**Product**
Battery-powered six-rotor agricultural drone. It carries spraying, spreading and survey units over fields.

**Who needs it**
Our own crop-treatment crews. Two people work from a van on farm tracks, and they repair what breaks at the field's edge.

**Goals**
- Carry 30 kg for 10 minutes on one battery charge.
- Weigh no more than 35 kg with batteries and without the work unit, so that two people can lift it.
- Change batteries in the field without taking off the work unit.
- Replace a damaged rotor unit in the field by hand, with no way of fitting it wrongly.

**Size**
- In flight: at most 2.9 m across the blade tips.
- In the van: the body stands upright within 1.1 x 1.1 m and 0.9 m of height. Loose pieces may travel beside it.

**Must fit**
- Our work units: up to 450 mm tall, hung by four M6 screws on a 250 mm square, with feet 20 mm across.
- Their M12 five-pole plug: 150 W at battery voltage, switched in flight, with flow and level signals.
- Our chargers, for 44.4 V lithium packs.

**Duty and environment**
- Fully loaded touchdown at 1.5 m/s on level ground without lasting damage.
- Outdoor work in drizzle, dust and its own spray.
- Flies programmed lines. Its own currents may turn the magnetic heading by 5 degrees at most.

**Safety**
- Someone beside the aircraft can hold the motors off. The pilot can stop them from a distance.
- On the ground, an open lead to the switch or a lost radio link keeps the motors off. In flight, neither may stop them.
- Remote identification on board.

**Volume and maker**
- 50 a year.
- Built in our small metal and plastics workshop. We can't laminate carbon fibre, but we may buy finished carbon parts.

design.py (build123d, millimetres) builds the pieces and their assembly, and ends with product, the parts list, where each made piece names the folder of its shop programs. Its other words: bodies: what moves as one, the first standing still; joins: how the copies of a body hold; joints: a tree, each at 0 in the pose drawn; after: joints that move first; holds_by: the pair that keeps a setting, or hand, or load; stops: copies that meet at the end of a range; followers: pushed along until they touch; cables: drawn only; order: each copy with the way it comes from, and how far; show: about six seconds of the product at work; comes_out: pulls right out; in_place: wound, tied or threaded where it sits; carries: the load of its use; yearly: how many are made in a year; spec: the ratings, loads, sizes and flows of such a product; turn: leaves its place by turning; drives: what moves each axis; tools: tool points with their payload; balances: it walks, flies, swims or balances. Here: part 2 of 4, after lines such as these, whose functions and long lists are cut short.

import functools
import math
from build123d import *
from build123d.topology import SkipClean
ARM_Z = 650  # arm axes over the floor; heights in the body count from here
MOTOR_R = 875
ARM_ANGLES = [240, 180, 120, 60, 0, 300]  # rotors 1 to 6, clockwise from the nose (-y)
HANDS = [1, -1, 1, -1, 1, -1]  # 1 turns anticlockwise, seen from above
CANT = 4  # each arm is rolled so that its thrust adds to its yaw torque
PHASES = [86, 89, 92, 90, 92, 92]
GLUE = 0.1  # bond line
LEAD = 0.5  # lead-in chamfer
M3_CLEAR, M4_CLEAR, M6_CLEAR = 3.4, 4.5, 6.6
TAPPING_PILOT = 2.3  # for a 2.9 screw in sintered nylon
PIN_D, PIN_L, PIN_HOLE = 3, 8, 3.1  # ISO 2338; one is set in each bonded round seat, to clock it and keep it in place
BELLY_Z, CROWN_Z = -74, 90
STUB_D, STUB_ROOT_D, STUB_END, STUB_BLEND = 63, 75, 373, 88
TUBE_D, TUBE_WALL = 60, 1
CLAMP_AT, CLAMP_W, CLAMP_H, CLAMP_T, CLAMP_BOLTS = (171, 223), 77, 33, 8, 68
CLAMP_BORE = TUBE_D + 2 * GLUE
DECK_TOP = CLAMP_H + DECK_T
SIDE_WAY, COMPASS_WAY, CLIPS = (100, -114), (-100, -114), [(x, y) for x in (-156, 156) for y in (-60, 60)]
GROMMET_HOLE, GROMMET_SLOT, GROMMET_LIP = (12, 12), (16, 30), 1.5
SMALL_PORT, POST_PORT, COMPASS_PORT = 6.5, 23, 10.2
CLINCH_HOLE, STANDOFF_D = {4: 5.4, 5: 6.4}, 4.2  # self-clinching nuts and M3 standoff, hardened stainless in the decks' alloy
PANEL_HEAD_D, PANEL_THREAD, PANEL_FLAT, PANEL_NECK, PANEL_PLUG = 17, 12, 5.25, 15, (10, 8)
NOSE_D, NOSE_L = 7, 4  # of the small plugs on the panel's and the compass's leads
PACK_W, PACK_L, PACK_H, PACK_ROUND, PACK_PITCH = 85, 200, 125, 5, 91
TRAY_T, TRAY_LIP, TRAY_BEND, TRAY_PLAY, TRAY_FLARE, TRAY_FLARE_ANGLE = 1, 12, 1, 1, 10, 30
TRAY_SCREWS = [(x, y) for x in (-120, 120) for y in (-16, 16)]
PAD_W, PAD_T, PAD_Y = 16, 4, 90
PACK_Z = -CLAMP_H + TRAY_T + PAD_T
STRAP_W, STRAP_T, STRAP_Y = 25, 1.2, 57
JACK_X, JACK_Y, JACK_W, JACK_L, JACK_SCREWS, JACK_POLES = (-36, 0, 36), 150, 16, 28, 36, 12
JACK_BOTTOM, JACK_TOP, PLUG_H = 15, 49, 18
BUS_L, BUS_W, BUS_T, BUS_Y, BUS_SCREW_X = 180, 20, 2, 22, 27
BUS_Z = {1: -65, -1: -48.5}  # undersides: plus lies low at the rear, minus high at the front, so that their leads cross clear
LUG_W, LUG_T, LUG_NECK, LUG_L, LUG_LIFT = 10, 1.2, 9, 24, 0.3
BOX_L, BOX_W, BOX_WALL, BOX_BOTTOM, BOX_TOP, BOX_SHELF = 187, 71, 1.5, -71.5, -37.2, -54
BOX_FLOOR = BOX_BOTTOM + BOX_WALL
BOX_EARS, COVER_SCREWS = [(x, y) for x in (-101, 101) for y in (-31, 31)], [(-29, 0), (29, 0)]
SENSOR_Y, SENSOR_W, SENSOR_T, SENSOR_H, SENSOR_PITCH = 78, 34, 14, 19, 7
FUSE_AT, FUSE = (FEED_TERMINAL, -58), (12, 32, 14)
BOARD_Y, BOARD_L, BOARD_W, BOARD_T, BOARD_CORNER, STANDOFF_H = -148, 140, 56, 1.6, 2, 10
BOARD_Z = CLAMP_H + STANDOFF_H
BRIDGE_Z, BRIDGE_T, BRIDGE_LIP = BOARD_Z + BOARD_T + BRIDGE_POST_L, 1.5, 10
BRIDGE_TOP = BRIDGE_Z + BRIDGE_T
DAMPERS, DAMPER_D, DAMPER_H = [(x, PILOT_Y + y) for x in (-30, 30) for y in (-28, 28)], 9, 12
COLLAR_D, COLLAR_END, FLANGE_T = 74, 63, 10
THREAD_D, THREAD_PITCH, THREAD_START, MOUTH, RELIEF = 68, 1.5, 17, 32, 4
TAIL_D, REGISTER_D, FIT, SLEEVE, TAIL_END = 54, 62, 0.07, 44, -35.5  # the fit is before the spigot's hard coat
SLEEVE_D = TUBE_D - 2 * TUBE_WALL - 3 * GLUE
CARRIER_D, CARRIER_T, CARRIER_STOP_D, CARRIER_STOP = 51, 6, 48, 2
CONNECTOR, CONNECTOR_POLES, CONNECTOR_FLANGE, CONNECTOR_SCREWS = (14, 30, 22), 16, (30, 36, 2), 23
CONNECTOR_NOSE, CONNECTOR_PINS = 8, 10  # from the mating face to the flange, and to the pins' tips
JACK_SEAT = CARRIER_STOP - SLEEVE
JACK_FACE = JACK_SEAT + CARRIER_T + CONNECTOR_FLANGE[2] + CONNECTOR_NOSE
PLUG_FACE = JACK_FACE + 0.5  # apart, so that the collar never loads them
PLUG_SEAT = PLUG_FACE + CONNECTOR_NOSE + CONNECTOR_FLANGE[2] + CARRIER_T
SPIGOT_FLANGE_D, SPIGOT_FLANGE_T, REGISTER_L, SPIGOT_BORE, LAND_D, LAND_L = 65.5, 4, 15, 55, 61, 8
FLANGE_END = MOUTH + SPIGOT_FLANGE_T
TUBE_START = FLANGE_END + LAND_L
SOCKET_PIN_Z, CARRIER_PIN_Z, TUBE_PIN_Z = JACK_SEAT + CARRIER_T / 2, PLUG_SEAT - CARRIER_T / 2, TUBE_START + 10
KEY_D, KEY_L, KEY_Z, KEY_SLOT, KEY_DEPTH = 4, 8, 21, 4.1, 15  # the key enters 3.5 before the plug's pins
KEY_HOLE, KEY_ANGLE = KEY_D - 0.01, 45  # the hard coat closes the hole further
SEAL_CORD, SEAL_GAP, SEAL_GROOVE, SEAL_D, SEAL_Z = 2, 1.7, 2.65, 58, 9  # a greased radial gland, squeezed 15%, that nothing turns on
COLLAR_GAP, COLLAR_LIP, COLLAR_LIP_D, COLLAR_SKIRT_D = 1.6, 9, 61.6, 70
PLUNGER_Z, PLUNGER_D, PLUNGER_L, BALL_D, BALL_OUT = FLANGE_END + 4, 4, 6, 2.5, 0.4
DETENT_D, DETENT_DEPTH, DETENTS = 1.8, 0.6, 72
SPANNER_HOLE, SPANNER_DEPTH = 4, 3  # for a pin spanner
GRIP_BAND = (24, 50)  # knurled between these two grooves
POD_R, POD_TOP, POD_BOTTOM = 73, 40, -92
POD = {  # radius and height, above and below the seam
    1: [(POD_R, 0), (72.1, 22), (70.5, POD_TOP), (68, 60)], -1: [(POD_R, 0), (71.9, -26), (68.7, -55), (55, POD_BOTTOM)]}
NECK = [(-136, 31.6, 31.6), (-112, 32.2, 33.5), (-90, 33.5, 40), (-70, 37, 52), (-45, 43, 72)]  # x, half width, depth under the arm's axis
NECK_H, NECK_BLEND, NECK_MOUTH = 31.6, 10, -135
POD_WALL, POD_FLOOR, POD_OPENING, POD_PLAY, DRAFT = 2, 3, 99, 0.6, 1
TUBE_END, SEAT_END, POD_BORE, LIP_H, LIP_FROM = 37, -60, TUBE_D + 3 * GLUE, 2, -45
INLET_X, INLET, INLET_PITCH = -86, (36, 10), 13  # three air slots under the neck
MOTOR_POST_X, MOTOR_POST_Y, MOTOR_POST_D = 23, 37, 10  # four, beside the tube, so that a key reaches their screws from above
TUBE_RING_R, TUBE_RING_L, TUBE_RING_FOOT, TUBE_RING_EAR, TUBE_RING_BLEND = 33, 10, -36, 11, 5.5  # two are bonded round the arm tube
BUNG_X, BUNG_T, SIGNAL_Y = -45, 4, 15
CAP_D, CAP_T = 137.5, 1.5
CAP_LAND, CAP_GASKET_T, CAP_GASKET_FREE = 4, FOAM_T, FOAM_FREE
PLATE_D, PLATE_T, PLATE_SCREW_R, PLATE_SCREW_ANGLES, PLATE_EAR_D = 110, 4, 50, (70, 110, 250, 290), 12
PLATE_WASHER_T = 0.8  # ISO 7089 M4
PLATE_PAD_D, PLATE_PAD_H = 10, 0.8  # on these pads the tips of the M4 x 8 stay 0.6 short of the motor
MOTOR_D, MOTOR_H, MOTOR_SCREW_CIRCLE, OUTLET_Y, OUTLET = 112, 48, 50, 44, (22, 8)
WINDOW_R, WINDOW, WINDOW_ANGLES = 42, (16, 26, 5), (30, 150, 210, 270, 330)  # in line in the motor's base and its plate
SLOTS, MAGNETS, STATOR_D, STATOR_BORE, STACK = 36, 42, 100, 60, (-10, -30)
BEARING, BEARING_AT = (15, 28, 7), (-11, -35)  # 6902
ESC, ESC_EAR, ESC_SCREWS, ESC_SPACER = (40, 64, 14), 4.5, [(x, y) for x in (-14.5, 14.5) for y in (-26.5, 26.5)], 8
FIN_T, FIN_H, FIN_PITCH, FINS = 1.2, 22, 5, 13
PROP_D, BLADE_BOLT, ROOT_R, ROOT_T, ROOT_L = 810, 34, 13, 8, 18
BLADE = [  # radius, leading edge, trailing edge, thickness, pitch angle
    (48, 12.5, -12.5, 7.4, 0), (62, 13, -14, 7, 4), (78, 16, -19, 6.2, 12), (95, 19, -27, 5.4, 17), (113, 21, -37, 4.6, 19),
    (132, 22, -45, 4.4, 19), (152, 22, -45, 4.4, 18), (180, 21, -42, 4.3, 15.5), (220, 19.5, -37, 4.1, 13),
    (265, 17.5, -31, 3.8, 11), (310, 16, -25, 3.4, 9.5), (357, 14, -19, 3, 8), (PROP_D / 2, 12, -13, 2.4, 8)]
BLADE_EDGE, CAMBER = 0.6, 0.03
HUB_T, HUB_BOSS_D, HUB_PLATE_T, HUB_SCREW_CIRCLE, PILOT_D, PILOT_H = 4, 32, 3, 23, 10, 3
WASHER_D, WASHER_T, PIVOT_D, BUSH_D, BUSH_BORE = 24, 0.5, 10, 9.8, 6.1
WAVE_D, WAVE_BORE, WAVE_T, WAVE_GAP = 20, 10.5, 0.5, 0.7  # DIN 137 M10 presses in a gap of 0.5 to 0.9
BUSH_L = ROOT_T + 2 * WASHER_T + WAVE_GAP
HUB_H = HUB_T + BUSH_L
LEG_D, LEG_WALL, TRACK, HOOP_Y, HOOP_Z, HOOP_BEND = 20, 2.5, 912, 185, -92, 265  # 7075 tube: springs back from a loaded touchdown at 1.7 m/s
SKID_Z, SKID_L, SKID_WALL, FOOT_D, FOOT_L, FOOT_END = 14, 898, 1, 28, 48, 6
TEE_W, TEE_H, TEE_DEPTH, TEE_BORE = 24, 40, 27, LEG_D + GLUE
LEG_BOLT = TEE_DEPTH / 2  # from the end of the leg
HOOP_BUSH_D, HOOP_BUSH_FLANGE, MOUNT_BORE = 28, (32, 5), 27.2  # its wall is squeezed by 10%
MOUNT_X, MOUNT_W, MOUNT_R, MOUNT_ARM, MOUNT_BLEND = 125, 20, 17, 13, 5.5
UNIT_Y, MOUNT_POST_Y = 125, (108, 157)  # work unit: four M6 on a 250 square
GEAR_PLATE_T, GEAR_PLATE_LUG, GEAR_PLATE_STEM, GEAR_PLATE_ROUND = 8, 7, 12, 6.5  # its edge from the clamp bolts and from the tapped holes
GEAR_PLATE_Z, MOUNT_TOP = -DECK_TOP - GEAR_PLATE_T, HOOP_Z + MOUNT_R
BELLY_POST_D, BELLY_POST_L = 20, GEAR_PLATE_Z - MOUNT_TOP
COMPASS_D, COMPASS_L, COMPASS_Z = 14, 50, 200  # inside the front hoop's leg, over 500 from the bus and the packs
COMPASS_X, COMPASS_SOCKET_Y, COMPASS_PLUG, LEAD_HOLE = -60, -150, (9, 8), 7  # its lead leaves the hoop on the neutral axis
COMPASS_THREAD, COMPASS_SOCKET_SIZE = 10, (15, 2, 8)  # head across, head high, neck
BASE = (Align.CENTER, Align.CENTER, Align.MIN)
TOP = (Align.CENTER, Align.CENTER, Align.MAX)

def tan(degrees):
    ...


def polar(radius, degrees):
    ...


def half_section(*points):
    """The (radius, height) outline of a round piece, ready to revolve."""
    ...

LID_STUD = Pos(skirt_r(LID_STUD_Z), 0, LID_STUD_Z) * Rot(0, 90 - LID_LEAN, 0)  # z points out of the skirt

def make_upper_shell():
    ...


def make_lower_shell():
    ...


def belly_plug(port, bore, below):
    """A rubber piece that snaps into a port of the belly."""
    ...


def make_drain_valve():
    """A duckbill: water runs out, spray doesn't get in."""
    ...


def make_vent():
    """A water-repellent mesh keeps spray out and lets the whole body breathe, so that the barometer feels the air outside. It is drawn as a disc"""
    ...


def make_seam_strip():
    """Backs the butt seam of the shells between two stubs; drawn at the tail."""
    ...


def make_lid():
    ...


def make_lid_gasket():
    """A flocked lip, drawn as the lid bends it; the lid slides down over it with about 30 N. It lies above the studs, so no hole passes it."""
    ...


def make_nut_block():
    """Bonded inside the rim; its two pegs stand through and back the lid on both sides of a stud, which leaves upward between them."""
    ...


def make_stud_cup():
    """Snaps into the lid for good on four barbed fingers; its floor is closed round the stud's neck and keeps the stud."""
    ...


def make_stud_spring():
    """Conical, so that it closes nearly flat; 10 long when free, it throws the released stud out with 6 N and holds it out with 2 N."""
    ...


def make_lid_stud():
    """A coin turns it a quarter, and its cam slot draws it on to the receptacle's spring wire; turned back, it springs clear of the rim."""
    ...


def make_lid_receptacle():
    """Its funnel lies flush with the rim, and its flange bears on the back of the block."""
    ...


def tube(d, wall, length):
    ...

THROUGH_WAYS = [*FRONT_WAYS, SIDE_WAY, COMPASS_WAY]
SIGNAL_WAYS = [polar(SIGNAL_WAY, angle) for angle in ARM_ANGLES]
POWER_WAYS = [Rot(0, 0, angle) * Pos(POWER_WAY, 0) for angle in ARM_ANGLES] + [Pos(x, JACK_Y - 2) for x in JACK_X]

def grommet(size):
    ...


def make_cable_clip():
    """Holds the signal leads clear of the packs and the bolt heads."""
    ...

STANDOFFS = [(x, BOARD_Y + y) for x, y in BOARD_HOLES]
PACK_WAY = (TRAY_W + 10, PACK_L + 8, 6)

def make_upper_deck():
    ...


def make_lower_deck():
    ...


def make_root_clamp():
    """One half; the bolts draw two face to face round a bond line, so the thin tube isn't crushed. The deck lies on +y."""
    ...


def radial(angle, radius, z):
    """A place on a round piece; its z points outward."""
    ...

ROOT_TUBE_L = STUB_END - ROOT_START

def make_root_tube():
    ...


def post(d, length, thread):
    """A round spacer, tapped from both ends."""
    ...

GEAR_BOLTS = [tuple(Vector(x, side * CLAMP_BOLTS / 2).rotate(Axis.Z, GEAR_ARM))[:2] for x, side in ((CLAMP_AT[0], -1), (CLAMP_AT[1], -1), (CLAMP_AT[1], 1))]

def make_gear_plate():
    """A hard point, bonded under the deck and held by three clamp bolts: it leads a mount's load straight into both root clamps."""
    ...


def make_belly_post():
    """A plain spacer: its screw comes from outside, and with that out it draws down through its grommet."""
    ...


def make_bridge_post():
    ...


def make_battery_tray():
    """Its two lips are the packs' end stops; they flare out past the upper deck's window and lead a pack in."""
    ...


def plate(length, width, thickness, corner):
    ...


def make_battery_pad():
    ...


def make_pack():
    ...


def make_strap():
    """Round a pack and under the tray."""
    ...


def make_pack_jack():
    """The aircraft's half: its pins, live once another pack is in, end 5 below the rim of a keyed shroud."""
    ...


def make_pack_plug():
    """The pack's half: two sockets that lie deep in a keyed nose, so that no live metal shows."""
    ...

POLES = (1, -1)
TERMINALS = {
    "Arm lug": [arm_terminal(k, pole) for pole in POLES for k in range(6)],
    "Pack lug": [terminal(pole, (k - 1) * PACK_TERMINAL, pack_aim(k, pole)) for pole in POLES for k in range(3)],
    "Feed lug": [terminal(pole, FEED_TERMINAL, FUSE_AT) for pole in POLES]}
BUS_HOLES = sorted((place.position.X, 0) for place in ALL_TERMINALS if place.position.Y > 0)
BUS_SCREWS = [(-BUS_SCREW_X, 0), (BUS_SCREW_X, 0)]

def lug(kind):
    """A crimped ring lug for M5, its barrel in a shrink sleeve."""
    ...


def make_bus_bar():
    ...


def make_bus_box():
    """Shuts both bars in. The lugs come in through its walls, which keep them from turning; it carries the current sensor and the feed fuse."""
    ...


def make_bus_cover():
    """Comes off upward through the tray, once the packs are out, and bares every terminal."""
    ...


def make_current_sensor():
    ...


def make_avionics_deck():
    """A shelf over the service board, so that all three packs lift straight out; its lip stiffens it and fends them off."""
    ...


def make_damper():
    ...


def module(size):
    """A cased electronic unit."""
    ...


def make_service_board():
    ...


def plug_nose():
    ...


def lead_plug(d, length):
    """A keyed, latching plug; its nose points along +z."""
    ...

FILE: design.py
def make_compass_socket():
    """Stands in the belly with a sealing ring under its head, so that a hoop comes off without opening the body."""
    head, height, neck = COMPASS_SOCKET_SIZE
    with BuildPart() as socket:
        Cylinder(head / 2, height, align=TOP)
        Cylinder(COMPASS_THREAD / 2, neck, align=BASE)
        extrude(Pos(0, 0, -height) * plug_nose(), amount=NOSE_L + 0.5, mode=Mode.SUBTRACT)
    return socket.part


def make_compass():
    """A potted stick; one stainless screw through the leg holds it against the wall and clocks it."""
    with BuildPart() as compass:
        Cylinder(COMPASS_D / 2, COMPASS_L)
        chamfer(compass.edges().filter_by(GeomType.CIRCLE), 1)
        with Locations(radial(90, COMPASS_D / 2, 0)):
            Hole(1.5, COMPASS_D / 2)  # M3
    return compass.part


# ================================================================ arm coupling: (radius, place along the arm)
SOCKET_OUT = [
    (SLEEVE_D / 2 - LEAD, -SLEEVE), (SLEEVE_D / 2, LEAD - SLEEVE), (SLEEVE_D / 2, 0), (COLLAR_D / 2 - 1, 0), (COLLAR_D / 2, 1),
    (COLLAR_D / 2, FLANGE_T - LEAD), (COLLAR_D / 2 - LEAD, FLANGE_T), (THREAD_D / 2, FLANGE_T),
    (THREAD_D / 2, MOUTH - 1), (THREAD_D / 2 - 1, MOUTH)]
SOCKET_IN = [
    (REGISTER_D / 2 + LEAD, MOUTH), (REGISTER_D / 2, MOUTH - LEAD), (REGISTER_D / 2, SEAL_Z + 7), (SEAL_D / 2, SEAL_Z + 3.5), (SEAL_D / 2, SEAL_Z - 3.5),
    (TAIL_D / 2, SEAL_Z - 6), (TAIL_D / 2, JACK_SEAT + CARRIER_T), (CARRIER_D / 2, JACK_SEAT + CARRIER_T - LEAD), (CARRIER_D / 2, JACK_SEAT),
    (CARRIER_STOP_D / 2, JACK_SEAT), (CARRIER_STOP_D / 2, -SLEEVE)]
RELIEF_D = THREAD_D - 2.4
SPIGOT_END = TUBE_START + SLEEVE
SPIGOT_TAIL = [
    ((TAIL_D - FIT) / 2 - LEAD, TAIL_END), ((TAIL_D - FIT) / 2, TAIL_END + LEAD), ((TAIL_D - FIT) / 2, SEAL_Z - 3),
    (SEAL_D / 2 - 0.1 - LEAD, SEAL_Z - 3), (SEAL_D / 2 - 0.1, SEAL_Z - 3 + LEAD), (SEAL_D / 2 - 0.1, MOUTH - REGISTER_L),
    ((REGISTER_D - FIT) / 2 - LEAD, MOUTH - REGISTER_L), ((REGISTER_D - FIT) / 2, MOUTH - REGISTER_L + LEAD), ((REGISTER_D - FIT) / 2, MOUTH),
    (SPIGOT_FLANGE_D / 2, MOUTH)]
SPIGOT_PLUG = [
    (SPIGOT_FLANGE_D / 2, FLANGE_END), (LAND_D / 2, FLANGE_END), (LAND_D / 2, TUBE_START - 1.5), (TUBE_D / 2, TUBE_START), (SLEEVE_D / 2, TUBE_START),
    (SLEEVE_D / 2, SPIGOT_END - LEAD), (SLEEVE_D / 2 - LEAD, SPIGOT_END)]
SPIGOT_IN = [
    (SPIGOT_BORE / 2, SPIGOT_END), (SPIGOT_BORE / 2, MOUTH - 4), (CARRIER_D / 2, MOUTH - 6), (CARRIER_D / 2, PLUG_SEAT + CARRIER_STOP),
    (CARRIER_STOP_D / 2, PLUG_SEAT + CARRIER_STOP), (CARRIER_STOP_D / 2, PLUG_SEAT), (CARRIER_D / 2, PLUG_SEAT), (CARRIER_D / 2, TAIL_END)]
COLLAR_START = FLANGE_T + COLLAR_GAP
COLLAR_OUT = [(COLLAR_D / 2 - LEAD, COLLAR_START), (COLLAR_D / 2, COLLAR_START + LEAD), (COLLAR_D / 2, COLLAR_END - LEAD), (COLLAR_D / 2 - LEAD, COLLAR_END)]
COLLAR_IN = [
    (COLLAR_SKIRT_D / 2, COLLAR_END), (COLLAR_SKIRT_D / 2, FLANGE_END + COLLAR_LIP), (COLLAR_LIP_D / 2, FLANGE_END + COLLAR_LIP),
    (COLLAR_LIP_D / 2, FLANGE_END), (THREAD_D / 2 + 0.2, FLANGE_END), (THREAD_D / 2 + 0.2, MOUTH), (THREAD_D / 2, MOUTH),
    (THREAD_D / 2, THREAD_START), (THREAD_D / 2 + 0.2, THREAD_START), (THREAD_D / 2 + 0.2, COLLAR_START)]
HANDED = (180 - KEY_ANGLE, 180 + KEY_ANGLE)  # a hole for either hand
SOCKET_HOLE = radial(0, SLEEVE_D / 2, SOCKET_PIN_Z)
SPIGOT_HOLES = [radial(0, TAIL_D / 2, CARRIER_PIN_Z), *[radial(angle, SLEEVE_D / 2, TUBE_PIN_Z) for angle in HANDED]]
DETENT_HOLES = [radial(360 * k / DETENTS, LAND_D / 2, PLUNGER_Z) for k in range(DETENTS)]
SPANNER_HOLES = [radial(angle, COLLAR_D / 2, PLUNGER_Z + 0.5) for angle in (60, -60)]
GRIP_GROOVE = (1.5, 0.6)  # width, depth


def make_socket():
    with BuildPart() as socket:
        revolve(half_section(*SOCKET_OUT, *SOCKET_IN))
        revolve(half_section((RELIEF_D / 2, THREAD_START - RELIEF), (COLLAR_D, THREAD_START - RELIEF), (COLLAR_D, THREAD_START), (RELIEF_D / 2, THREAD_START)), mode=Mode.SUBTRACT)
        with Locations((THREAD_D / 2, 0, MOUTH)):
            Box(THREAD_D / 4, KEY_SLOT, KEY_DEPTH, align=TOP, mode=Mode.SUBTRACT)
        with Locations(SOCKET_HOLE):
            Hole(PIN_HOLE / 2, PIN_L)
    return socket.part


def make_spigot():
    """The seal's groove and the detents lie in the open once the arm is off, away from the bond."""
    root, (start, end) = SEAL_D / 2 - SEAL_GAP, (SEAL_Z - SEAL_GROOVE / 2, SEAL_Z + SEAL_GROOVE / 2)
    with BuildPart() as spigot:
        revolve(half_section(*SPIGOT_TAIL, *SPIGOT_PLUG, *SPIGOT_IN))
        revolve(half_section((root, start), (SEAL_D, start), (SEAL_D, end), (root, end)), mode=Mode.SUBTRACT)
        with Locations(radial(0, REGISTER_D / 2, KEY_Z)):
            Hole(KEY_HOLE / 2, KEY_L)
        with Locations(*SPIGOT_HOLES):
            Hole(PIN_HOLE / 2, PIN_L)
        with Locations(*DETENT_HOLES):
            Cylinder(DETENT_D / 2, DETENT_DEPTH, align=TOP, mode=Mode.SUBTRACT)
    return spigot.part


def make_collar():
    width, depth = GRIP_GROOVE
    with BuildPart() as collar:
        revolve(half_section(*COLLAR_OUT, *COLLAR_IN))
        for z in GRIP_BAND:
            revolve(half_section((COLLAR_D / 2 - depth, z), (COLLAR_D, z), (COLLAR_D, z + width), (COLLAR_D / 2 - depth, z + width)), mode=Mode.SUBTRACT)
        with Locations(radial(0, COLLAR_D / 2, PLUNGER_Z)):
            Hole(PLUNGER_D / 2, COLLAR_LIP)  # M4
        with Locations(*SPANNER_HOLES):
            Hole(SPANNER_HOLE / 2, SPANNER_DEPTH)
    return collar.part


def make_plunger():
    """Set in thread-locker. Its ball clears the arm tube, and in the last turns clicks every 5 degrees (0.02 mm) on the spigot."""
    with BuildPart() as plunger:
        Cylinder(PLUNGER_D / 2, PLUNGER_L, align=BASE)
        Cylinder(BALL_D / 2 + 0.02, BALL_D + BALL_OUT, align=BASE, mode=Mode.SUBTRACT)
    return plunger.part


def make_plunger_ball():
    with BuildPart() as ball:
        with Locations((0, 0, BALL_D / 2 - BALL_OUT)):
            Sphere(BALL_D / 2)
    return ball.part


def o_ring(bore):
    with BuildPart() as ring:
        Torus((bore + SEAL_CORD) / 2, SEAL_CORD / 2)
    return ring.part


ARM_TUBE_L = MOTOR_R + TUBE_END - STUB_END - TUBE_START
RING_PLACES = (-MOTOR_POST_X, MOTOR_POST_X)
ARM_TUBE_HOLES = [  # for the pins of spigot and rings, drilled in one jig, which clocks the motor to the spigot; +x is the underside
    radial(0, TUBE_D / 2, z) for z in (TUBE_PIN_Z - TUBE_START, *[ARM_TUBE_L - TUBE_END + x for x in RING_PLACES])]


def make_arm_tube():
    with BuildPart() as arm:
        add(tube(TUBE_D, TUBE_WALL, ARM_TUBE_L))
        with Locations(*ARM_TUBE_HOLES):
            Hole(PIN_HOLE / 2, 3 * TUBE_WALL)
    return arm.part


def tube_ring_outline():
    """End view: a ring round the tube, on a flat foot with an ear on each side."""
    with BuildSketch() as outline:
        Circle(TUBE_RING_R)
        with Locations((0, TUBE_RING_FOOT)):
            Rectangle(2 * MOTOR_POST_Y + MOTOR_POST_D, TUBE_RING_EAR, align=(Align.CENTER, Align.MIN))
        fillet([v for v in outline.vertices() if abs(v.X) < TUBE_RING_R and v.Y < 0], TUBE_RING_BLEND)
    return outline.sketch


def make_tube_ring():
    """Keeps the thin tube round and spreads the load of two motor posts over it. It slides on chamfer first, and a pin clocks it."""
    with BuildPart() as ring:
        extrude(tube_ring_outline(), amount=TUBE_RING_L / 2, both=True)
        with Locations((0, 0, TUBE_RING_L / 2)):
            CounterSinkHole(CLAMP_BORE / 2, CLAMP_BORE / 2 + LEAD, counter_sink_angle=90)
        with Locations(Plane.XZ.offset(-TUBE_RING_FOOT)):
            Hole(PIN_HOLE / 2, PIN_L)
            with GridLocations(2 * MOTOR_POST_Y, 0, 2, 1):
                Hole(M4_CLEAR / 2)
    return ring.part


def make_tube_bung():
    """Set in sealant with the leads through it, it shuts the arm off from the pod's air."""
    with BuildPart() as bung:
        with BuildSketch():
            Circle(TUBE_D / 2 - TUBE_WALL - GLUE)
            with GridLocations(0, CONNECTOR_POLES, 1, 2):
                Circle(2.6, mode=Mode.SUBTRACT)
            with Locations((0, SIGNAL_Y)):
                Circle(1.5, mode=Mode.SUBTRACT)
        extrude(amount=BUNG_T)
    return bung.part


def make_plug_carrier():
    """Lies against a shoulder that takes the mating force; a pin in one of its two holes clocks it to the key."""
    with BuildPart() as carrier:
        with BuildSketch():
            Circle(CARRIER_D / 2 - 1.5 * GLUE)
            RectangleRounded(CONNECTOR[0] + 0.6, CONNECTOR[1] + 0.6, 2, mode=Mode.SUBTRACT)
            with GridLocations(CONNECTOR_SCREWS, 0, 2, 1):
                Circle(TAPPING_PILOT / 2, mode=Mode.SUBTRACT)
        extrude(amount=CARRIER_T)
        chamfer(carrier.edges().filter_by(GeomType.CIRCLE).group_by(SortBy.RADIUS)[-1], LEAD)
        with Locations(*[radial(angle, CARRIER_D / 2, CARRIER_T / 2) for angle in HANDED]):
            Hole(PIN_HOLE / 2, PIN_L - 0.5)
    return carrier.part


def connector(male):
    """Half of the arm's plug: two power poles and two signal pins; the mating face is z = 0.
    It is screwed on from the mating side. The jack's insert floats 1 in its flange, and its funnels lead the pointed pins in."""
    (width, length, height), lead_in = CONNECTOR, 1
    contacts = [(0, side * CONNECTOR_POLES / 2, 2.75) for side in (-1, 1)] + [(side * 3, 0, 0.75) for side in (-1, 1)]
    with BuildPart() as half:
        add(plate(width, length, height, 2))
        with BuildSketch(Plane.XY.offset(CONNECTOR_NOSE)):
            RectangleRounded(*CONNECTOR_FLANGE[:2], 4)
            with GridLocations(CONNECTOR_SCREWS, 0, 2, 1):
                Circle(1.6, mode=Mode.SUBTRACT)
        extrude(amount=CONNECTOR_FLANGE[2])
        for x, y, r in contacts:
            with Locations((x, y)):
                if male:
                    Cylinder(r, CONNECTOR_PINS - lead_in, align=TOP)
                    with Locations((0, 0, -CONNECTOR_PINS)):
                        Cone(r - 0.5, r, lead_in, align=BASE)
                else:
                    Cylinder(r, CONNECTOR_PINS + 1, align=BASE, mode=Mode.SUBTRACT)
                    Cone(r + lead_in, r, 1.5 * lead_in, align=BASE, mode=Mode.SUBTRACT)
    return half.part


# ================================================================ pod
POD_FOOT, CAP_SEAT = POD_BOTTOM + PLATE_T, POD_TOP - CAP_T
CAP_LEDGE = CAP_SEAT - CAP_GASKET_T
PLATE_SCREWS = [polar(PLATE_SCREW_R, angle) for angle in PLATE_SCREW_ANGLES]
MOTOR_POSTS = [(x, side * MOTOR_POST_Y) for x in RING_PLACES for side in (-1, 1)]
MOTOR_POST_L = TUBE_RING_FOOT - POD_FOOT


def pod_form(side, end, wall=0.0):
    """Barrel and neck from the seam up (side 1) or down (-1) to a height, or the room a wall inside them."""
    away, toward = (Keep.TOP, Keep.BOTTOM)[::side]
    with BuildPart() as body:
        with BuildSketch(Plane.XZ):
            with BuildLine():
                flank = Spline(*[(r - wall, z) for r, z in POD[side]])
                Polyline(flank @ 1, (0, (flank @ 1).Y), (0, 0), flank @ 0)
            make_face()
        revolve()
        for x, half_width, depth in NECK:
            with BuildSketch(Plane.YZ.offset(x)):
                with BuildLine():
                    arch = EllipticalCenterArc((0, 0), half_width - wall, (NECK_H if side > 0 else depth) - wall, start_angle=90 - 90 * side, arc_size=180)
                    Line(arch @ 1, arch @ 0)
                make_face()
        loft()
        fillet([e for e in body.edges(Select.NEW) if abs(e.center().Z) > 1], NECK_BLEND + wall)
        split(bisect_by=Plane.XY.offset(end), keep=toward)
    return body.part


def tube_seat():
    with BuildPart() as seat:
        with Locations(Plane.YZ.offset(SEAT_END)):
            Cylinder(POD_BORE / 2, -NECK_MOUTH, align=TOP)
    return seat.part


def pod_half(side, end, thickness):
    """A half of the fairing; the halves are bonded to the tube and to each other, and carry no thrust."""
    with BuildPart() as room:
        add(pod_form(side, end - side * thickness, POD_WALL))
        if side < 0:
            fillet(room.edges().group_by(Axis.Z)[0], POD_WALL / 2)
    with BuildPart() as half:
        add(pod_form(side, end))
        add(room.part, mode=Mode.SUBTRACT)
        add(tube_seat(), mode=Mode.SUBTRACT)
        split(bisect_by=Plane((NECK_MOUTH, 0, 0), z_dir=(1, 0, -side * tan(DRAFT))))
    return half.part


def seam_lap(play):
    """Reaches half way into the barrel's wall: the bowl's lip, or with play the top's rebate."""
    with BuildPart() as lap:
        Cylinder(POD_R - (POD_WALL - play) / 2, LIP_H + play, align=BASE)
        split(bisect_by=Plane.YZ.offset(LIP_FROM - play))
    return lap.part


def make_pod_top():
    with BuildPart() as top:
        add(pod_half(1, POD_TOP, POD_TOP - CAP_LEDGE + POD_WALL))
        add(seam_lap(GLUE), mode=Mode.SUBTRACT)
        with Locations((0, 0, CAP_LEDGE)):
            Cylinder((CAP_D + POD_PLAY) / 2, POD_TOP - CAP_LEDGE, align=BASE, mode=Mode.SUBTRACT)
            Cylinder(CAP_D / 2 - CAP_LAND, 2 * POD_WALL, align=TOP, mode=Mode.SUBTRACT)
        with BuildSketch(Plane.XY.offset(CAP_LEDGE)):  # the bar that takes the cap's screw
            Rectangle(1.5 * POD_WALL, CAP_D + 3)
            Circle(5)
        extrude(amount=-7, taper=DRAFT)
        with Locations((0, 0, CAP_SEAT)):
            Cylinder(4.5, CAP_GASKET_T, align=TOP)
            Hole(2.5)  # M4 heat-set insert
    return top.part


def make_pod_bowl():
    with BuildPart() as bowl:
        add(pod_half(-1, POD_FOOT, POD_FLOOR))
        add(seam_lap(-GLUE))
        Cylinder(POD_R - POD_WALL, LIP_H, align=BASE, mode=Mode.SUBTRACT)
        with Locations(*[(x, y, POD_FOOT + POD_FLOOR) for x, y in PLATE_SCREWS]):
            Cylinder(PLATE_PAD_D / 2, PLATE_PAD_H, align=BASE)
        with BuildSketch(Plane.XY.offset(POD_FOOT)):
            Circle(POD_OPENING / 2)
            with Locations(*PLATE_SCREWS):
                Circle(PLATE_EAR_D / 2, mode=Mode.SUBTRACT)
                Circle(M4_CLEAR / 2)
        extrude(amount=POD_FLOOR + PLATE_PAD_H, mode=Mode.SUBTRACT)
        with BuildSketch(Plane.XY.offset(-TUBE_D / 3)):  # the bell draws air in here, over the controller's fins and through the windings
            with Locations((INLET_X, 0)), GridLocations(0, INLET_PITCH, 1, 3):
                SlotOverall(*INLET)
        extrude(amount=POD_FOOT, mode=Mode.SUBTRACT)
    return bowl.part


def make_pod_cap():
    with BuildPart() as cap:
        with BuildSketch():
            Circle(CAP_D / 2)
            Circle(M4_CLEAR / 2, mode=Mode.SUBTRACT)
        extrude(amount=CAP_T)
    return cap.part


def make_cap_gasket():
    """Closed-cell foam that sticks on both sides, so it holds the cap's rim down; at its free thickness, squeezed by 30%."""
    return tube(CAP_D, CAP_LAND, CAP_GASKET_FREE)


def make_motor_post():
    """Bears under an ear of a tube ring: four take thrust, torque and the propeller's rocking from plate to tube, and set the motor square to the arm."""
    return post(MOTOR_POST_D, MOTOR_POST_L, 4)


MOTOR_SCREWS = [polar(MOTOR_SCREW_CIRCLE / 2, 45 + 90 * k) for k in range(4)]
COUNTERSINK_D = 9.2  # ISO 10642 M4


def cooling_windows():
    with BuildSketch() as windows:
        with Locations(*[Rot(0, 0, angle) * Pos(WINDOW_R, 0) for angle in WINDOW_ANGLES]):
            RectangleRounded(*WINDOW)
    return windows.sketch


def motor_plate_blank():
    with BuildSketch() as blank:
        Circle(PLATE_D / 2)
        add(cooling_windows(), mode=Mode.SUBTRACT)
        with Locations((0, OUTLET_Y)):  # for the motor's lead outlet
            RectangleRounded(OUTLET[0] + 1, OUTLET[1] + 1, 2, mode=Mode.SUBTRACT)
    return blank.sketch


def make_motor_plate():
    with BuildPart() as part:
        extrude(motor_plate_blank(), amount=PLATE_T)
        with Locations(*[Pos(x, y, PLATE_T) for x, y in MOTOR_SCREWS], *[Pos(x, y, 0) * Rot(180, 0, 0) for x, y in MOTOR_POSTS]):
            CounterSinkHole(M4_CLEAR / 2, COUNTERSINK_D / 2, counter_sink_angle=90)
        with Locations((0, 0, PLATE_T)):
            with Locations(*PLATE_SCREWS):
                Hole(2)  # M4
            with Locations(*ESC_SCREWS):
                Hole(1.5)  # M3
    return part.part


def make_controller():
    """Stands on nylon spacers, off the warm plate, with its 300 cm2 of fins and case in the incoming air."""
    length, width, height = ESC
    with BuildPart() as esc:
        add(plate(length, width, height, 3))
        with Locations((0, 0, height)), GridLocations(0, FIN_PITCH, 1, FINS):
            Box(length - 1, FIN_T, FIN_H, align=BASE)
        with Locations(*[(x, y, ESC_EAR) for x, y in ESC_SCREWS]):
            Box(12, 11.5, height + FIN_H, align=BASE, mode=Mode.SUBTRACT)
            Hole(M3_CLEAR / 2)
    return esc.part


# ================================================================ motor: one bought unit, hung from z = 0
def make_motor_base():
    bore, (upper, lower), width = BEARING[1] / 2, BEARING_AT, BEARING[2]
    with BuildPart() as base:
        revolve(half_section(
            (bore, 0), (MOTOR_D / 2 - 1, 0), (MOTOR_D / 2, -1), (MOTOR_D / 2, -3.5), (STATOR_BORE / 2, -3.5), (STATOR_BORE / 2, STACK[1]),
            (STATOR_BORE / 2 - 2, STACK[1]), (STATOR_BORE / 2 - 2, -9), (bore + 3, -9), (bore + 3, lower), (bore, lower),
            (bore, lower + width), (bore - 1.5, lower + width), (bore - 1.5, upper), (bore, upper)))
        extrude(cooling_windows(), amount=-4, mode=Mode.SUBTRACT)
        with Locations((0, OUTLET_Y, 0)):
            add(plate(*OUTLET, PLATE_T, 2))
        with Locations(*MOTOR_SCREWS):
            Cylinder(2, 8, align=TOP, mode=Mode.SUBTRACT)
    return base.part


def make_motor_stator():
    with BuildPart() as stator:
        with BuildSketch(Plane.XY.offset(STACK[0])):
            Circle(STATOR_BORE / 2 + 4)
            with PolarLocations(STATOR_D / 2 - 9, SLOTS):
                Rectangle(16, 3)
            with PolarLocations(STATOR_D / 2 - 1, SLOTS):
                Rectangle(1.8, 6.6)
            Circle(STATOR_BORE / 2, mode=Mode.SUBTRACT)
        extrude(amount=STACK[1] - STACK[0])
    return stator.part


def make_motor_winding():
    height = STACK[0] - STACK[1]
    with BuildPart() as coil:
        with BuildSketch(Plane.YZ):
            RectangleRounded(5.8, height + 6, 2.5)
            Rectangle(3, height, mode=Mode.SUBTRACT)
        extrude(amount=6, both=True)
    with BuildPart() as winding:
        with Locations((0, 0, sum(STACK) / 2)), PolarLocations(STATOR_D / 2 - 8.5, SLOTS):
            add(coil.part)
        revolve(half_section((33, STACK[0] + 1), (37, STACK[0] + 1), (37, STACK[0] + 4), (33, STACK[0] + 4)))  # the ring of interconnections
    return winding.part


BELL_BORE = MOTOR_D - 5
HUB_SCREWS = [polar(HUB_SCREW_CIRCLE / 2, 45 + 90 * k) for k in range(4)]


def make_motor_bell():
    shaft, (upper, lower), width = BEARING[0] / 2, BEARING_AT, BEARING[2]
    with BuildPart() as bell:
        revolve(half_section(
            (0, -MOTOR_H - PILOT_H), (PILOT_D / 2 - LEAD, -MOTOR_H - PILOT_H), (PILOT_D / 2 - 0.02, LEAD - MOTOR_H - PILOT_H), (PILOT_D / 2 - 0.02, -MOTOR_H),
            (HUB_BOSS_D / 2, -MOTOR_H), (HUB_BOSS_D / 2 + 3, -42), (MOTOR_D / 2 - 3, -37), (MOTOR_D / 2, -34), (MOTOR_D / 2, -7.5),
            (BELL_BORE / 2, -7.5), (BELL_BORE / 2, -34), (HUB_BOSS_D / 2 + 2, -39), (HUB_BOSS_D / 2, -36), (shaft + 2, -36),
            (shaft + 2, lower), (shaft, lower), (shaft, upper + width), (0, upper + width)))
        with BuildSketch(Plane.XY.offset(-MOTOR_H)):  # cooling windows
            with PolarLocations(37, 6, start_angle=30):
                RectangleRounded(20, 22, 7)
        extrude(amount=15, mode=Mode.SUBTRACT)
        with Locations(*[(x, y, -MOTOR_H) for x, y in HUB_SCREWS]):
            Cylinder(2, 10.5, align=BASE, mode=Mode.SUBTRACT)
    return bell.part


def make_motor_magnets():
    with BuildPart() as magnets:
        with BuildSketch(Plane.XY.offset(STACK[0])):
            Circle(BELL_BORE / 2)
            Circle(STATOR_D / 2 + 0.5, mode=Mode.SUBTRACT)
            with PolarLocations(STATOR_D / 2 + 1, MAGNETS):
                Rectangle(3, 1.2, mode=Mode.SUBTRACT)
        extrude(amount=STACK[1] - STACK[0])
    return magnets.part


def make_motor_bearing():
    bore, outside, width = BEARING
    with BuildPart() as bearing:
        add(tube(outside, (outside - bore) / 2, width))
        with Locations((0, 0, -0.5), (0, 0, width - 0.5)):  # the seals lie below the rings' faces
            add(tube(outside - 4, (outside - bore) / 2 - 4, 1), mode=Mode.SUBTRACT)
    return bearing.part


def make_motor_retainer():
    with BuildPart() as retainer:
        Cylinder(BEARING[0] / 2 + 2, 2, align=BASE)
        with BuildSketch():
            RegularPolygon(4, 6, major_radius=False)
        extrude(amount=3.4)
    return retainer.part


# ================================================================ propeller
def hub_outline():
    with BuildSketch() as outline:
        SlotCenterToCenter(2 * BLADE_BOLT, 2 * ROOT_R)
        Circle(HUB_BOSS_D / 2 + 2)
        fillet([v for v in outline.vertices() if abs(v.X) < HUB_BOSS_D / 2 + 2 and abs(v.Y) > 1], 12)
    return outline.sketch


def hub_holes():
    with BuildSketch() as holes:
        Circle(PILOT_D / 2)
        with Locations(*HUB_SCREWS):
            Circle(M4_CLEAR / 2)
        with GridLocations(2 * BLADE_BOLT, 0, 2, 1):
            Circle(BUSH_BORE / 2)
    return holes.sketch


def make_prop_hub():
    """Lies on the bell at z = 0; its boss and the two bushes keep the hub plate at its distance."""
    with BuildPart() as hub:
        extrude(hub_outline(), amount=HUB_T)
        Cylinder(HUB_BOSS_D / 2, HUB_H, align=BASE)
        extrude(hub_holes(), amount=HUB_H, mode=Mode.SUBTRACT)
    return hub.part


def make_hub_plate():
    with BuildPart() as part:
        extrude(hub_outline(), amount=HUB_PLATE_T)
        extrude(hub_holes(), amount=HUB_PLATE_T, mode=Mode.SUBTRACT)
    return part.part


def section_point(row, share):
    """A point of a section's middle line, a share of the chord behind the leading edge, and half the thickness there."""
    radius, lead, trail, thickness, pitch = row
    y, shaped = lead + (trail - lead) * share, min(pitch / 8, 1)
    z = y * tan(pitch) + 4 * CAMBER * (lead - trail) * share * (1 - share) * shaped
    foil, oval = 2.6 * math.sqrt(share) * (1 - share), 2 * math.sqrt(share * (1 - share))
    fullness = oval + (foil - oval) * shaped
    return Vector(radius - BLADE_BOLT, y, z), Vector(0, 0, BLADE_EDGE + (thickness - BLADE_EDGE) * fullness) / 2


def camber_line(row):
    return [section_point(row, share) for share in (0, 0.04, 0.14, 0.3, 0.5, 0.75, 1)]


CHORD_STEPS = [0, 1, 2.2, 3.6, 5.2, 7, 9]


def make_ccw_blade():
    """Carbon laminate, bought in balanced pairs; its fibres run round a solid eye. It pivots at the origin and reaches along +x, its leading edge on +y."""
    sections = []
    for row in BLADE:
        back, face = ([p + half * side for p, half in camber_line(row)] for side in (1, -1))
        sections.append(Face(Wire([
            Edge.make_spline(back, parameters=CHORD_STEPS), Edge.make_line(back[-1], face[-1]),
            Edge.make_spline(face, parameters=CHORD_STEPS), Edge.make_line(face[0], back[0])])))
    with BuildPart() as blade:
        with BuildSketch():
            Circle(ROOT_R)
            Rectangle(ROOT_L, 2 * ROOT_R, align=(Align.MIN, Align.CENTER))
        extrude(amount=ROOT_T / 2, both=True)
        loft(sections)
        Hole(PIVOT_D / 2)
    return blade.part


def make_cw_blade():
    return make_ccw_blade().mirror(Plane.XZ)


def make_blade_washer():
    return tube(WASHER_D, (WASHER_D - PIVOT_D - 0.2) / 2, WASHER_T)


def make_blade_bush():
    """The bolt tightens on it; the wave washer alone sets the blade's friction."""
    with BuildPart() as bush:
        add(tube(BUSH_D, (BUSH_D - BUSH_BORE) / 2, BUSH_L))
        chamfer(bush.edges().filter_by(GeomType.CIRCLE).group_by(SortBy.RADIUS)[-1].sort_by(Axis.Z)[-1], LEAD)
    return bush.part

# ================================================================ landing gear
LEG_END = SKID_Z + TEE_H - TEE_DEPTH
HOOP_H = ARM_Z + HOOP_Z - LEG_END
COMPASS_SCREW = Pos(-TRACK / 2, LEG_D / 2, COMPASS_Z - LEG_END) * Rot(-90, 0, 0)  # both on the side that faces the other hoop
LEAD_OUT = Pos(COMPASS_X, LEG_D / 2, HOOP_H) * Rot(-90, 0, 0)
HOOP_HOLES = {M3_CLEAR: COMPASS_SCREW, LEAD_HOLE: LEAD_OUT}


def make_hoop():
    with BuildPart() as hoop:
        with BuildLine(Plane.XZ) as path:
            FilletPolyline((-TRACK / 2, 0), (-TRACK / 2, HOOP_H), (TRACK / 2, HOOP_H), (TRACK / 2, 0), radius=HOOP_BEND)
        with BuildSketch():
            with Locations((-TRACK / 2, 0)):
                Circle(LEG_D / 2)
                Circle(LEG_D / 2 - LEG_WALL, mode=Mode.SUBTRACT)
        sweep(path=path.line)
        with Locations((0, 0, LEG_BOLT)):
            Cylinder(M4_CLEAR / 2, 2 * TRACK, rotation=(0, 90, 0), mode=Mode.SUBTRACT)
        for d, place in HOOP_HOLES.items():
            with Locations(place):
                Hole(d / 2, LEG_D / 2)
    return hoop.part


def make_hoop_grommet():
    with BuildPart() as part:
        Cylinder(LEAD_HOLE / 2, LEG_WALL + 1, align=TOP)
        Cylinder(LEAD_HOLE / 2 + 1.5, 1.5, align=BASE)
        Hole(LEAD_HOLE / 2 - 1.2)
    return part.part


def make_hoop_bush():
    """Bonded on the hoop, its flange toward the middle: the two flanges locate the hoop between its mounts."""
    (flange, flange_t), bore, end = HOOP_BUSH_FLANGE, (LEG_D + GLUE) / 2, MOUNT_W / 2
    with BuildPart() as bush:
        revolve(half_section(
            (bore, -end - flange_t), (flange / 2, -end - flange_t), (flange / 2, -end), (HOOP_BUSH_D / 2, -end),
            (HOOP_BUSH_D / 2, end - 2), (HOOP_BUSH_D / 2 - 1, end), (bore, end)))
    return bush.part


def make_skid():
    with BuildPart() as skid:
        add(tube(LEG_D, SKID_WALL, SKID_L))
        with Locations(*[(0, 0, SKID_L / 2 + side * HOOP_Y) for side in (-1, 1)]):
            Cylinder(M4_CLEAR / 2, 2 * LEG_D, rotation=(0, 90, 0), mode=Mode.SUBTRACT)
    return skid.part


TEE_BOLTS = (0, TEE_H - TEE_DEPTH + LEG_BOLT)


def tee_outline():
    with BuildSketch() as outline:
        Circle(TEE_W / 2)
        Rectangle(TEE_W, TEE_H, align=(Align.CENTER, Align.MIN))
    return outline.sketch


def make_tee():
    """The skid runs along z, the leg comes in from +y."""
    with BuildPart() as tee:
        extrude(tee_outline(), amount=TEE_W / 2, both=True)
        Hole(TEE_BORE / 2)
        with Locations(Pos(0, TEE_H, 0) * Rot(-90, 0, 0)):
            Cylinder(TEE_BORE / 2, TEE_DEPTH, align=TOP, mode=Mode.SUBTRACT)
        with Locations(*[(0, y, 0) for y in TEE_BOLTS]):
            Cylinder(M4_CLEAR / 2, 2 * TEE_W, rotation=(0, 90, 0), mode=Mode.SUBTRACT)
    return tee.part


def make_foot():
    with BuildPart() as foot:
        Cylinder(FOOT_D / 2, FOOT_L, align=BASE)
        fillet(foot.edges().filter_by(GeomType.CIRCLE), 3)
        with Locations((0, 0, FOOT_END)):
            Cylinder(LEG_D / 2 - 0.2, FOOT_L, align=BASE, mode=Mode.SUBTRACT)
    return foot.part


MOUNT_POSTS, MOUNT_UNIT = [(y - HOOP_Y, 0) for y in MOUNT_POST_Y], (UNIT_Y - HOOP_Y, 0)
MOUNT_L = HOOP_Y - MOUNT_POST_Y[0] + BELLY_POST_D / 2


def mount_outline():
    """Side view: an eye round the hoop's bush at the origin, and an arm toward the middle."""
    with BuildSketch() as outline:
        Circle(MOUNT_R)
        with Locations((0, MOUNT_R)):
            Rectangle(MOUNT_L, MOUNT_ARM, align=(Align.MAX, Align.MAX))
        fillet(outline.vertices().sort_by_distance((-MOUNT_R, MOUNT_R - MOUNT_ARM))[0], MOUNT_BLEND)
        fillet(outline.vertices().group_by(Axis.X)[0], LEAD)
    return outline.sketch


def make_unit_mount():
    """Hangs on two posts; the work unit bolts on between them."""
    with BuildPart() as mount:
        extrude(mount_outline(), amount=MOUNT_W / 2, both=True)
        Hole(MOUNT_BORE / 2)
        with Locations(Pos(0, MOUNT_R, 0) * Rot(-90, 0, 0)):
            with Locations(*MOUNT_POSTS):
                Hole(M6_CLEAR / 2)
            with Locations(MOUNT_UNIT):
                Hole(3)  # M6
    return mount.part


# ================================================================ standard parts
def screw(d, length, head, key):
    """head: the outline of the head from the shank outward and up."""
    top = head[-1][1]
    with BuildPart() as part:
        revolve(half_section((0, -length), (0.38 * d, -length), (d / 2, 0.12 * d - length), *head, (0, top)))
        with BuildSketch(Plane.XY.offset(top)):
            RegularPolygon(key / 2, 6, major_radius=False)
        extrude(amount=-0.35 * d, mode=Mode.SUBTRACT)
    return part.part


def cap_screw(d, length):  # ISO 4762
    r, key = {3: (2.75, 2.5), 4: (3.5, 3), 6: (5, 5)}[d]
    return screw(d, length, [(d / 2, 0), (r, 0), (r, 0.9 * d), (r - 0.1 * d, d)], key)


def button_screw(d, length):  # ISO 7380
    r, key = {3: (2.85, 2), 4: (3.8, 2.5), 5: (4.75, 3), 6: (5.25, 4)}[d]
    h = 0.55 * d
    return screw(d, length, [(d / 2, 0), (r, 0), (r, 0.15 * h), (0.88 * r, 0.45 * h), (0.7 * r, 0.78 * h), (0.48 * r, h)], key)


def countersunk_screw(d, length):  # ISO 10642
    return screw(d, length, [(d / 2, -0.62 * d), (1.12 * d, 0)], 2.5)


def nut(d, flats, height, ring=0):  # ISO 4035; with a nylon ring, ISO 10511
    with BuildPart() as part:
        with BuildSketch():
            RegularPolygon(flats / 2, 6, major_radius=False)
        extrude(amount=height)
        if ring:
            Cylinder(0.46 * flats, height + ring, align=BASE)
        Hole(d / 2)
    return part.part


def tapping_screw():  # 2.9 x 9.5, pan head
    with BuildPart() as part:
        revolve(half_section((0, -9.5), (0.3, -9.5), (1.45, -7.2), (1.45, 0), (2.75, 0), (2.75, 1.4), (1.8, 2.4), (0, 2.4)))
        with Locations((0, 0, 2.4)), PolarLocations(0, 2, angular_range=180):
            Box(2.8, 0.6, 1.3, align=TOP, mode=Mode.SUBTRACT)
    return part.part


def clinch_nut(d, body):
    with BuildPart() as part:
        Cylinder(body / 2, 2, align=BASE)
        Cylinder(CLINCH_HOLE[d] / 2, 0.9, align=TOP)
        Hole(d / 2)
    return part.part


def insert(d, length):
    with BuildPart() as part:
        Cylinder((d + 1) / 2, length, align=TOP)
        Hole(d / 2)
    return part.part


def dowel(d, length):  # ISO 2338
    with BuildPart() as pin:
        Cylinder(d / 2, length, align=BASE)
        chamfer(pin.edges().filter_by(GeomType.CIRCLE), d / 10)
    return pin.part


# ================================================================ places
FLIP = Rot(180, 0, 0)
ALONG_X = Rot(0, 90, 0)  # a piece's z along +x, its x downward
UPRIGHT = Rot(90, 0, 0)  # a piece's y upward
BODY = Pos(0, 0, ARM_Z)
SPOKES = [BODY * Rot(0, 0, angle) for angle in ARM_ANGLES]
ARMS = [spoke * Rot(CANT * hand, 0, 0) for spoke, hand in zip(SPOKES, HANDS)]
COUPLINGS = [arm * Pos(STUB_END, 0, 0) * ALONG_X for arm in ARMS]
KEYED = [coupling * Rot(0, 0, 180 + KEY_ANGLE * hand) for coupling, hand in zip(COUPLINGS, HANDS)]  # a wrong-handed arm's plug stands crosswise
PLUNGERS = [coupling * radial(0, LAND_D / 2 + GLUE, PLUNGER_Z) for coupling in COUPLINGS]
PODS = [arm * Pos(MOTOR_R, 0, 0) for arm in ARMS]
MOTORS = [pod * Pos(0, 0, POD_BOTTOM) for pod in PODS]
ROTORS = [motor * Rot(0, 0, phase) for motor, phase in zip(MOTORS, PHASES)]
HUBS = [rotor * Pos(0, 0, -MOTOR_H) for rotor in ROTORS]
PIVOTS = [hub * Rot(0, 0, turn) * Pos(BLADE_BOLT, 0, 0) for hub in HUBS for turn in (0, 180)]
BLADE_Z = -HUB_T - WASHER_T - ROOT_T / 2
CLAMPS = [spoke * Pos(x, 0, 0) for spoke in SPOKES for x in CLAMP_AT]
CORNERS = [(a, b) for a in (-1, 1) for b in (-1, 1)]
GEAR_BOLT_AT = [BODY * Pos(a * x, b * y) for a, b in CORNERS for x, y in GEAR_BOLTS]
CLAMP_BOLT_AT = [
    place for place in (clamp * Pos(0, side * CLAMP_BOLTS / 2, 0) for clamp in CLAMPS for side in (-1, 1))
    if all((place.position - taken.position).length > 1 for taken in GEAR_BOLT_AT)]
GEAR_PLATES = [BODY * Pos(0, 0, GEAR_PLATE_Z + GEAR_PLATE_T / 2) * Rot(90 - 90 * b, 90 - 90 * a, 0) for a, b in CORNERS]
HOOPS = [Pos(0, side * HOOP_Y, LEG_END) * Rot(0, 0, 90 + 90 * side) for side in (-1, 1)]
COMPASS = Pos(-TRACK / 2, (LEG_D - COMPASS_D) / 2 - LEG_WALL - HOOP_Y, COMPASS_Z)
COMPASS_SOCKET = BODY * Pos(COMPASS_X, COMPASS_SOCKET_Y, BELLY_Z)
STUDS = [spoke * LID_STUD for spoke in SPOKES]
MOUNTS = [BODY * Pos(a * MOUNT_X, b * HOOP_Y, HOOP_Z) * Rot(0, 0, 90 * b) for a, b in CORNERS]  # x points away from the middle
TEES = [Pos(a * TRACK / 2, b * HOOP_Y, SKID_Z) * Rot(0, 0, 90 - 90 * a) for a, b in CORNERS]  # x points outward
PACKS = [(x * PACK_PITCH, 0) for x in (-1, 0, 1)]
JACKS = [(x, JACK_Y) for x in JACK_X]
JACK_SCREW_AT = [(x, JACK_Y + side * JACK_SCREWS / 2) for x in JACK_X for side in (-1, 1)]
BARS = [BODY * Pos(0, pole * BUS_Y, BUS_Z[pole]) for pole in POLES]
ARM_JACKS = [coupling * Pos(0, 0, JACK_FACE) * FLIP for coupling in COUPLINGS]
ARM_PLUGS = [coupling * Pos(0, 0, PLUG_FACE) for coupling in COUPLINGS]
CONNECTOR_SCREW_AT = [(-CONNECTOR_SCREWS / 2, 0), (CONNECTOR_SCREWS / 2, 0)]


def at(places, z, on=BODY):
    return [on * Pos(x, y, z) for x, y in places]


def point(place, x=0, y=0, z=0):
    return (place * Pos(x, y, z)).position


def way(place, x=0, y=0, z=0):
    return point(place, x, y, z) - place.position


if __name__ == "__main__":
    seam_strip, nut_block, root_clamp, root_tube = make_seam_strip(), make_nut_block(), make_root_clamp(), make_root_tube()
    belly_post, bridge_post, battery_pad, pack, strap = make_belly_post(), make_bridge_post(), make_battery_pad(), make_pack(), make_strap()
    pack_jack, pack_plug, bus_bar, damper = make_pack_jack(), make_pack_plug(), make_bus_bar(), make_damper()
    arm_lug, pack_lug, feed_lug = lug("Arm lug"), lug("Pack lug"), lug("Feed lug")
    lid_stud, stud_cup, stud_spring, lid_receptacle = make_lid_stud(), make_stud_cup(), make_stud_spring(), make_lid_receptacle()
    gear_plate, hoop_bush, hoop_grommet, panel_plug = make_gear_plate(), make_hoop_bush(), make_hoop_grommet(), lead_plug(*PANEL_PLUG)
    post_grommet, drain_valve, vent = belly_plug(POST_PORT, BELLY_POST_D - 0.4, 1), make_drain_valve(), make_vent()
    socket, spigot, collar, plunger, key_pin, pin = make_socket(), make_spigot(), make_collar(), make_plunger(), dowel(KEY_D, KEY_L), dowel(PIN_D, PIN_L)
    arm_seal, plunger_ball = o_ring(SEAL_D - 2 * SEAL_CORD), make_plunger_ball()
    arm_tube, tube_bung, plug_carrier, arm_jack, arm_plug = make_arm_tube(), make_tube_bung(), make_plug_carrier(), connector(False), connector(True)
    tube_ring, pod_bowl, pod_top, pod_cap, cap_gasket = make_tube_ring(), make_pod_bowl(), make_pod_top(), make_pod_cap(), make_cap_gasket()
    motor_plate, motor_post, controller, esc_spacer = make_motor_plate(), make_motor_post(), make_controller(), tube(6, 1.4, ESC_SPACER)
    motor_base, stator, winding, bearing = make_motor_base(), make_motor_stator(), make_motor_winding(), make_motor_bearing()
    bell, magnets, retainer = make_motor_bell(), make_motor_magnets(), make_motor_retainer()
    prop_hub, hub_plate, ccw_blade, cw_blade = make_prop_hub(), make_hub_plate(), make_ccw_blade(), make_cw_blade()
    blade_washer, blade_bush, wave_washer = make_blade_washer(), make_blade_bush(), tube(WAVE_D, (WAVE_D - WAVE_BORE) / 2, WAVE_T)
    hoop, skid, tee, foot, unit_mount = make_hoop(), make_skid(), make_tee(), make_foot(), make_unit_mount()
    m4_clinch, m5_clinch = clinch_nut(4, 7.9), clinch_nut(5, 8.7)
    standoff, m4_washer = tube(STANDOFF_D, (STANDOFF_D - 3) / 2, STANDOFF_H), tube(9, 2.35, PLATE_WASHER_T)
    round_grommet, oval_grommet, cable_clip = grommet(GROMMET_HOLE), grommet(GROMMET_SLOT), make_cable_clip()
    m3_insert, m4_insert, tapping = insert(3, 4), insert(4, 6), tapping_screw()
    m4_nut, m6_nut, m12_thin = nut(4, 7, 3.2, 1.8), nut(6, 10, 5.2, 1.8), nut(PANEL_THREAD, 18, 6)
    m3x6, m3x8, m4x6, m4x8, m5x6 = button_screw(3, 6), button_screw(3, 8), button_screw(4, 6), button_screw(4, 8), button_screw(5, 6)
    m6x25, crown_screw, m4x30 = button_screw(6, 25), cap_screw(4, 20), button_screw(4, 30)
    motor_screw, foot_screw = countersunk_screw(4, 10), countersunk_screw(4, 12)
    esc_screw, plate_screw, hub_screw, clamp_bolt = cap_screw(3, 16), cap_screw(4, 8), cap_screw(4, 25), cap_screw(4, 80)
    m3x50, gear_bolt, post_screw = cap_screw(3, 50), cap_screw(4, 90), cap_screw(6, 55)

    assembly = Compound(children=[
        BODY * Pos(0, 0, -DECK_TOP) * make_lower_deck(),  # Lower deck-1
        BODY * Pos(0, 0, CLAMP_H) * make_upper_deck(),  # Upper deck-1
        *[p * round_grommet for p in at(THROUGH_WAYS, -DECK_TOP) + at(THROUGH_WAYS + SIGNAL_WAYS, CLAMP_H)],  # Grommet
        *[BODY * Pos(0, 0, -DECK_TOP) * p * oval_grommet for p in POWER_WAYS],  # Oval grommet
        BODY * Pos(0, 0, CLAMP_H) * grommet(PACK_WAY),  # Edge trim-1
        *[p * cable_clip for p in at(CLIPS, DECK_TOP)],  # Cable clip
        *[p * Rot(0, 0, 90) * Rot(side * 90, 0, 0) * root_clamp for side in (-1, 1) for p in CLAMPS],  # Root clamp
        *[p * Pos(0, 0, DECK_TOP) * clamp_bolt for p in CLAMP_BOLT_AT],  # Clamp bolt
        *[p * gear_plate for p in GEAR_PLATES],  # Gear plate
        *[p * Pos(0, 0, DECK_TOP) * gear_bolt for p in GEAR_BOLT_AT],  # Gear bolt
        *[p * Pos(0, 0, z) * FLIP * m4_nut for z, places in ((-DECK_TOP, CLAMP_BOLT_AT), (GEAR_PLATE_Z, GEAR_BOLT_AT)) for p in places],  # Clamp nut
        *[p * Pos(0, 0, -ROOT_TUBE_L) * root_tube for p in KEYED],  # Root tube
        *[p * Pos(CLAMP_AT[1], 0, -CLAMP_H) * pin for p in SPOKES],  # Clamp dowel
        BODY * make_lower_shell(),  # Lower shell-1
        BODY * make_upper_shell(),  # Upper shell-1
        *[p * seam_strip for p in SPOKES],  # Seam strip
        BODY * make_lid(),  # Lid-1
        BODY * make_lid_gasket(),  # Lid gasket-1
        *[p * nut_block for p in SPOKES],  # Nut block
        *[p * lid_receptacle for p in STUDS],  # Lid receptacle
        *[p * stud_cup for p in STUDS],  # Stud cup
        *[p * stud_spring for p in STUDS],  # Stud spring
        *[p * lid_stud for p in STUDS],  # Lid stud
        BODY * Pos(0, 0, -CLAMP_H) * make_battery_tray(),  # Battery tray-1
        *[p * m4x6 for p in at(TRAY_SCREWS, TRAY_T - CLAMP_H)],  # Tray screw
        *[p * FLIP * m4_clinch for p in at(TRAY_SCREWS, -DECK_TOP)],  # Tray nut
        *[p * battery_pad for p in at([(0, -PAD_Y), (0, PAD_Y)], TRAY_T - CLAMP_H)],  # Battery pad
        *[p * pack for p in at(PACKS, PACK_Z)],  # Battery pack
        *[p * Pos(0, y, 0) * strap for p in at(PACKS, -CLAMP_H) for y in (-STRAP_Y, STRAP_Y)],  # Strap
        *[p * pack_jack for p in at(JACKS, 0)],  # Pack jack
        *[p * m3x8 for p in at(JACK_SCREW_AT, DECK_TOP)],  # Jack screw
        *[p * pack_plug for p in at(JACKS, JACK_TOP)],  # Pack plug
        BODY * make_bus_box(),  # Bus box-1
        *[p * m3_insert for p in at(BOX_EARS, -DECK_TOP) + [q for bar in BARS for q in at(BUS_SCREWS, 0, bar)]],  # Bus insert
        *[p * m3x6 for p in at(BOX_EARS, -CLAMP_H)],  # Bus screw
        *[p * bus_bar for p in BARS],  # Bus bar
        *[q * m3x6 for p in BARS for q in at(BUS_SCREWS, BUS_T, p)],  # Bar screw
        *[q * FLIP * m5_clinch for p in BARS for q in at(BUS_HOLES, 0, p)],  # Terminal nut
        *[q * m5x6 for p in BARS for q in at(BUS_HOLES, BUS_T + LUG_T, p)],  # Terminal screw
        *[BODY * p * arm_lug for p in TERMINALS["Arm lug"]],  # Arm lug
        *[BODY * p * pack_lug for p in TERMINALS["Pack lug"]],  # Pack lug
        *[BODY * p * feed_lug for p in TERMINALS["Feed lug"]],  # Feed lug
        BODY * Pos(0, 0, BOX_TOP) * make_bus_cover(),  # Bus cover-1
        *[p * tapping for p in at(COVER_SCREWS, BOX_TOP + BOX_WALL)],  # Cover screw
        BODY * Pos(0, SENSOR_Y, BOX_FLOOR) * make_current_sensor(),  # Current sensor-1
        BODY * Pos(*FUSE_AT, BOX_FLOOR) * module(FUSE),  # Feed fuse-1
        *[p * standoff for p in at(STANDOFFS, CLAMP_H)],  # Standoff
        BODY * Pos(0, BOARD_Y, BOARD_Z) * make_service_board(),  # Service board-1
        *[p * bridge_post for p in at(STANDOFFS, BOARD_Z + BOARD_T)],  # Bridge post
        *[p * m3x50 for p in at(STANDOFFS, BRIDGE_TOP)],  # Bridge screw
        BODY * Pos(0, 0, BRIDGE_Z) * make_avionics_deck(),  # Avionics deck-1
        *[p * damper for p in at(DAMPERS, BRIDGE_TOP)],  # Damper
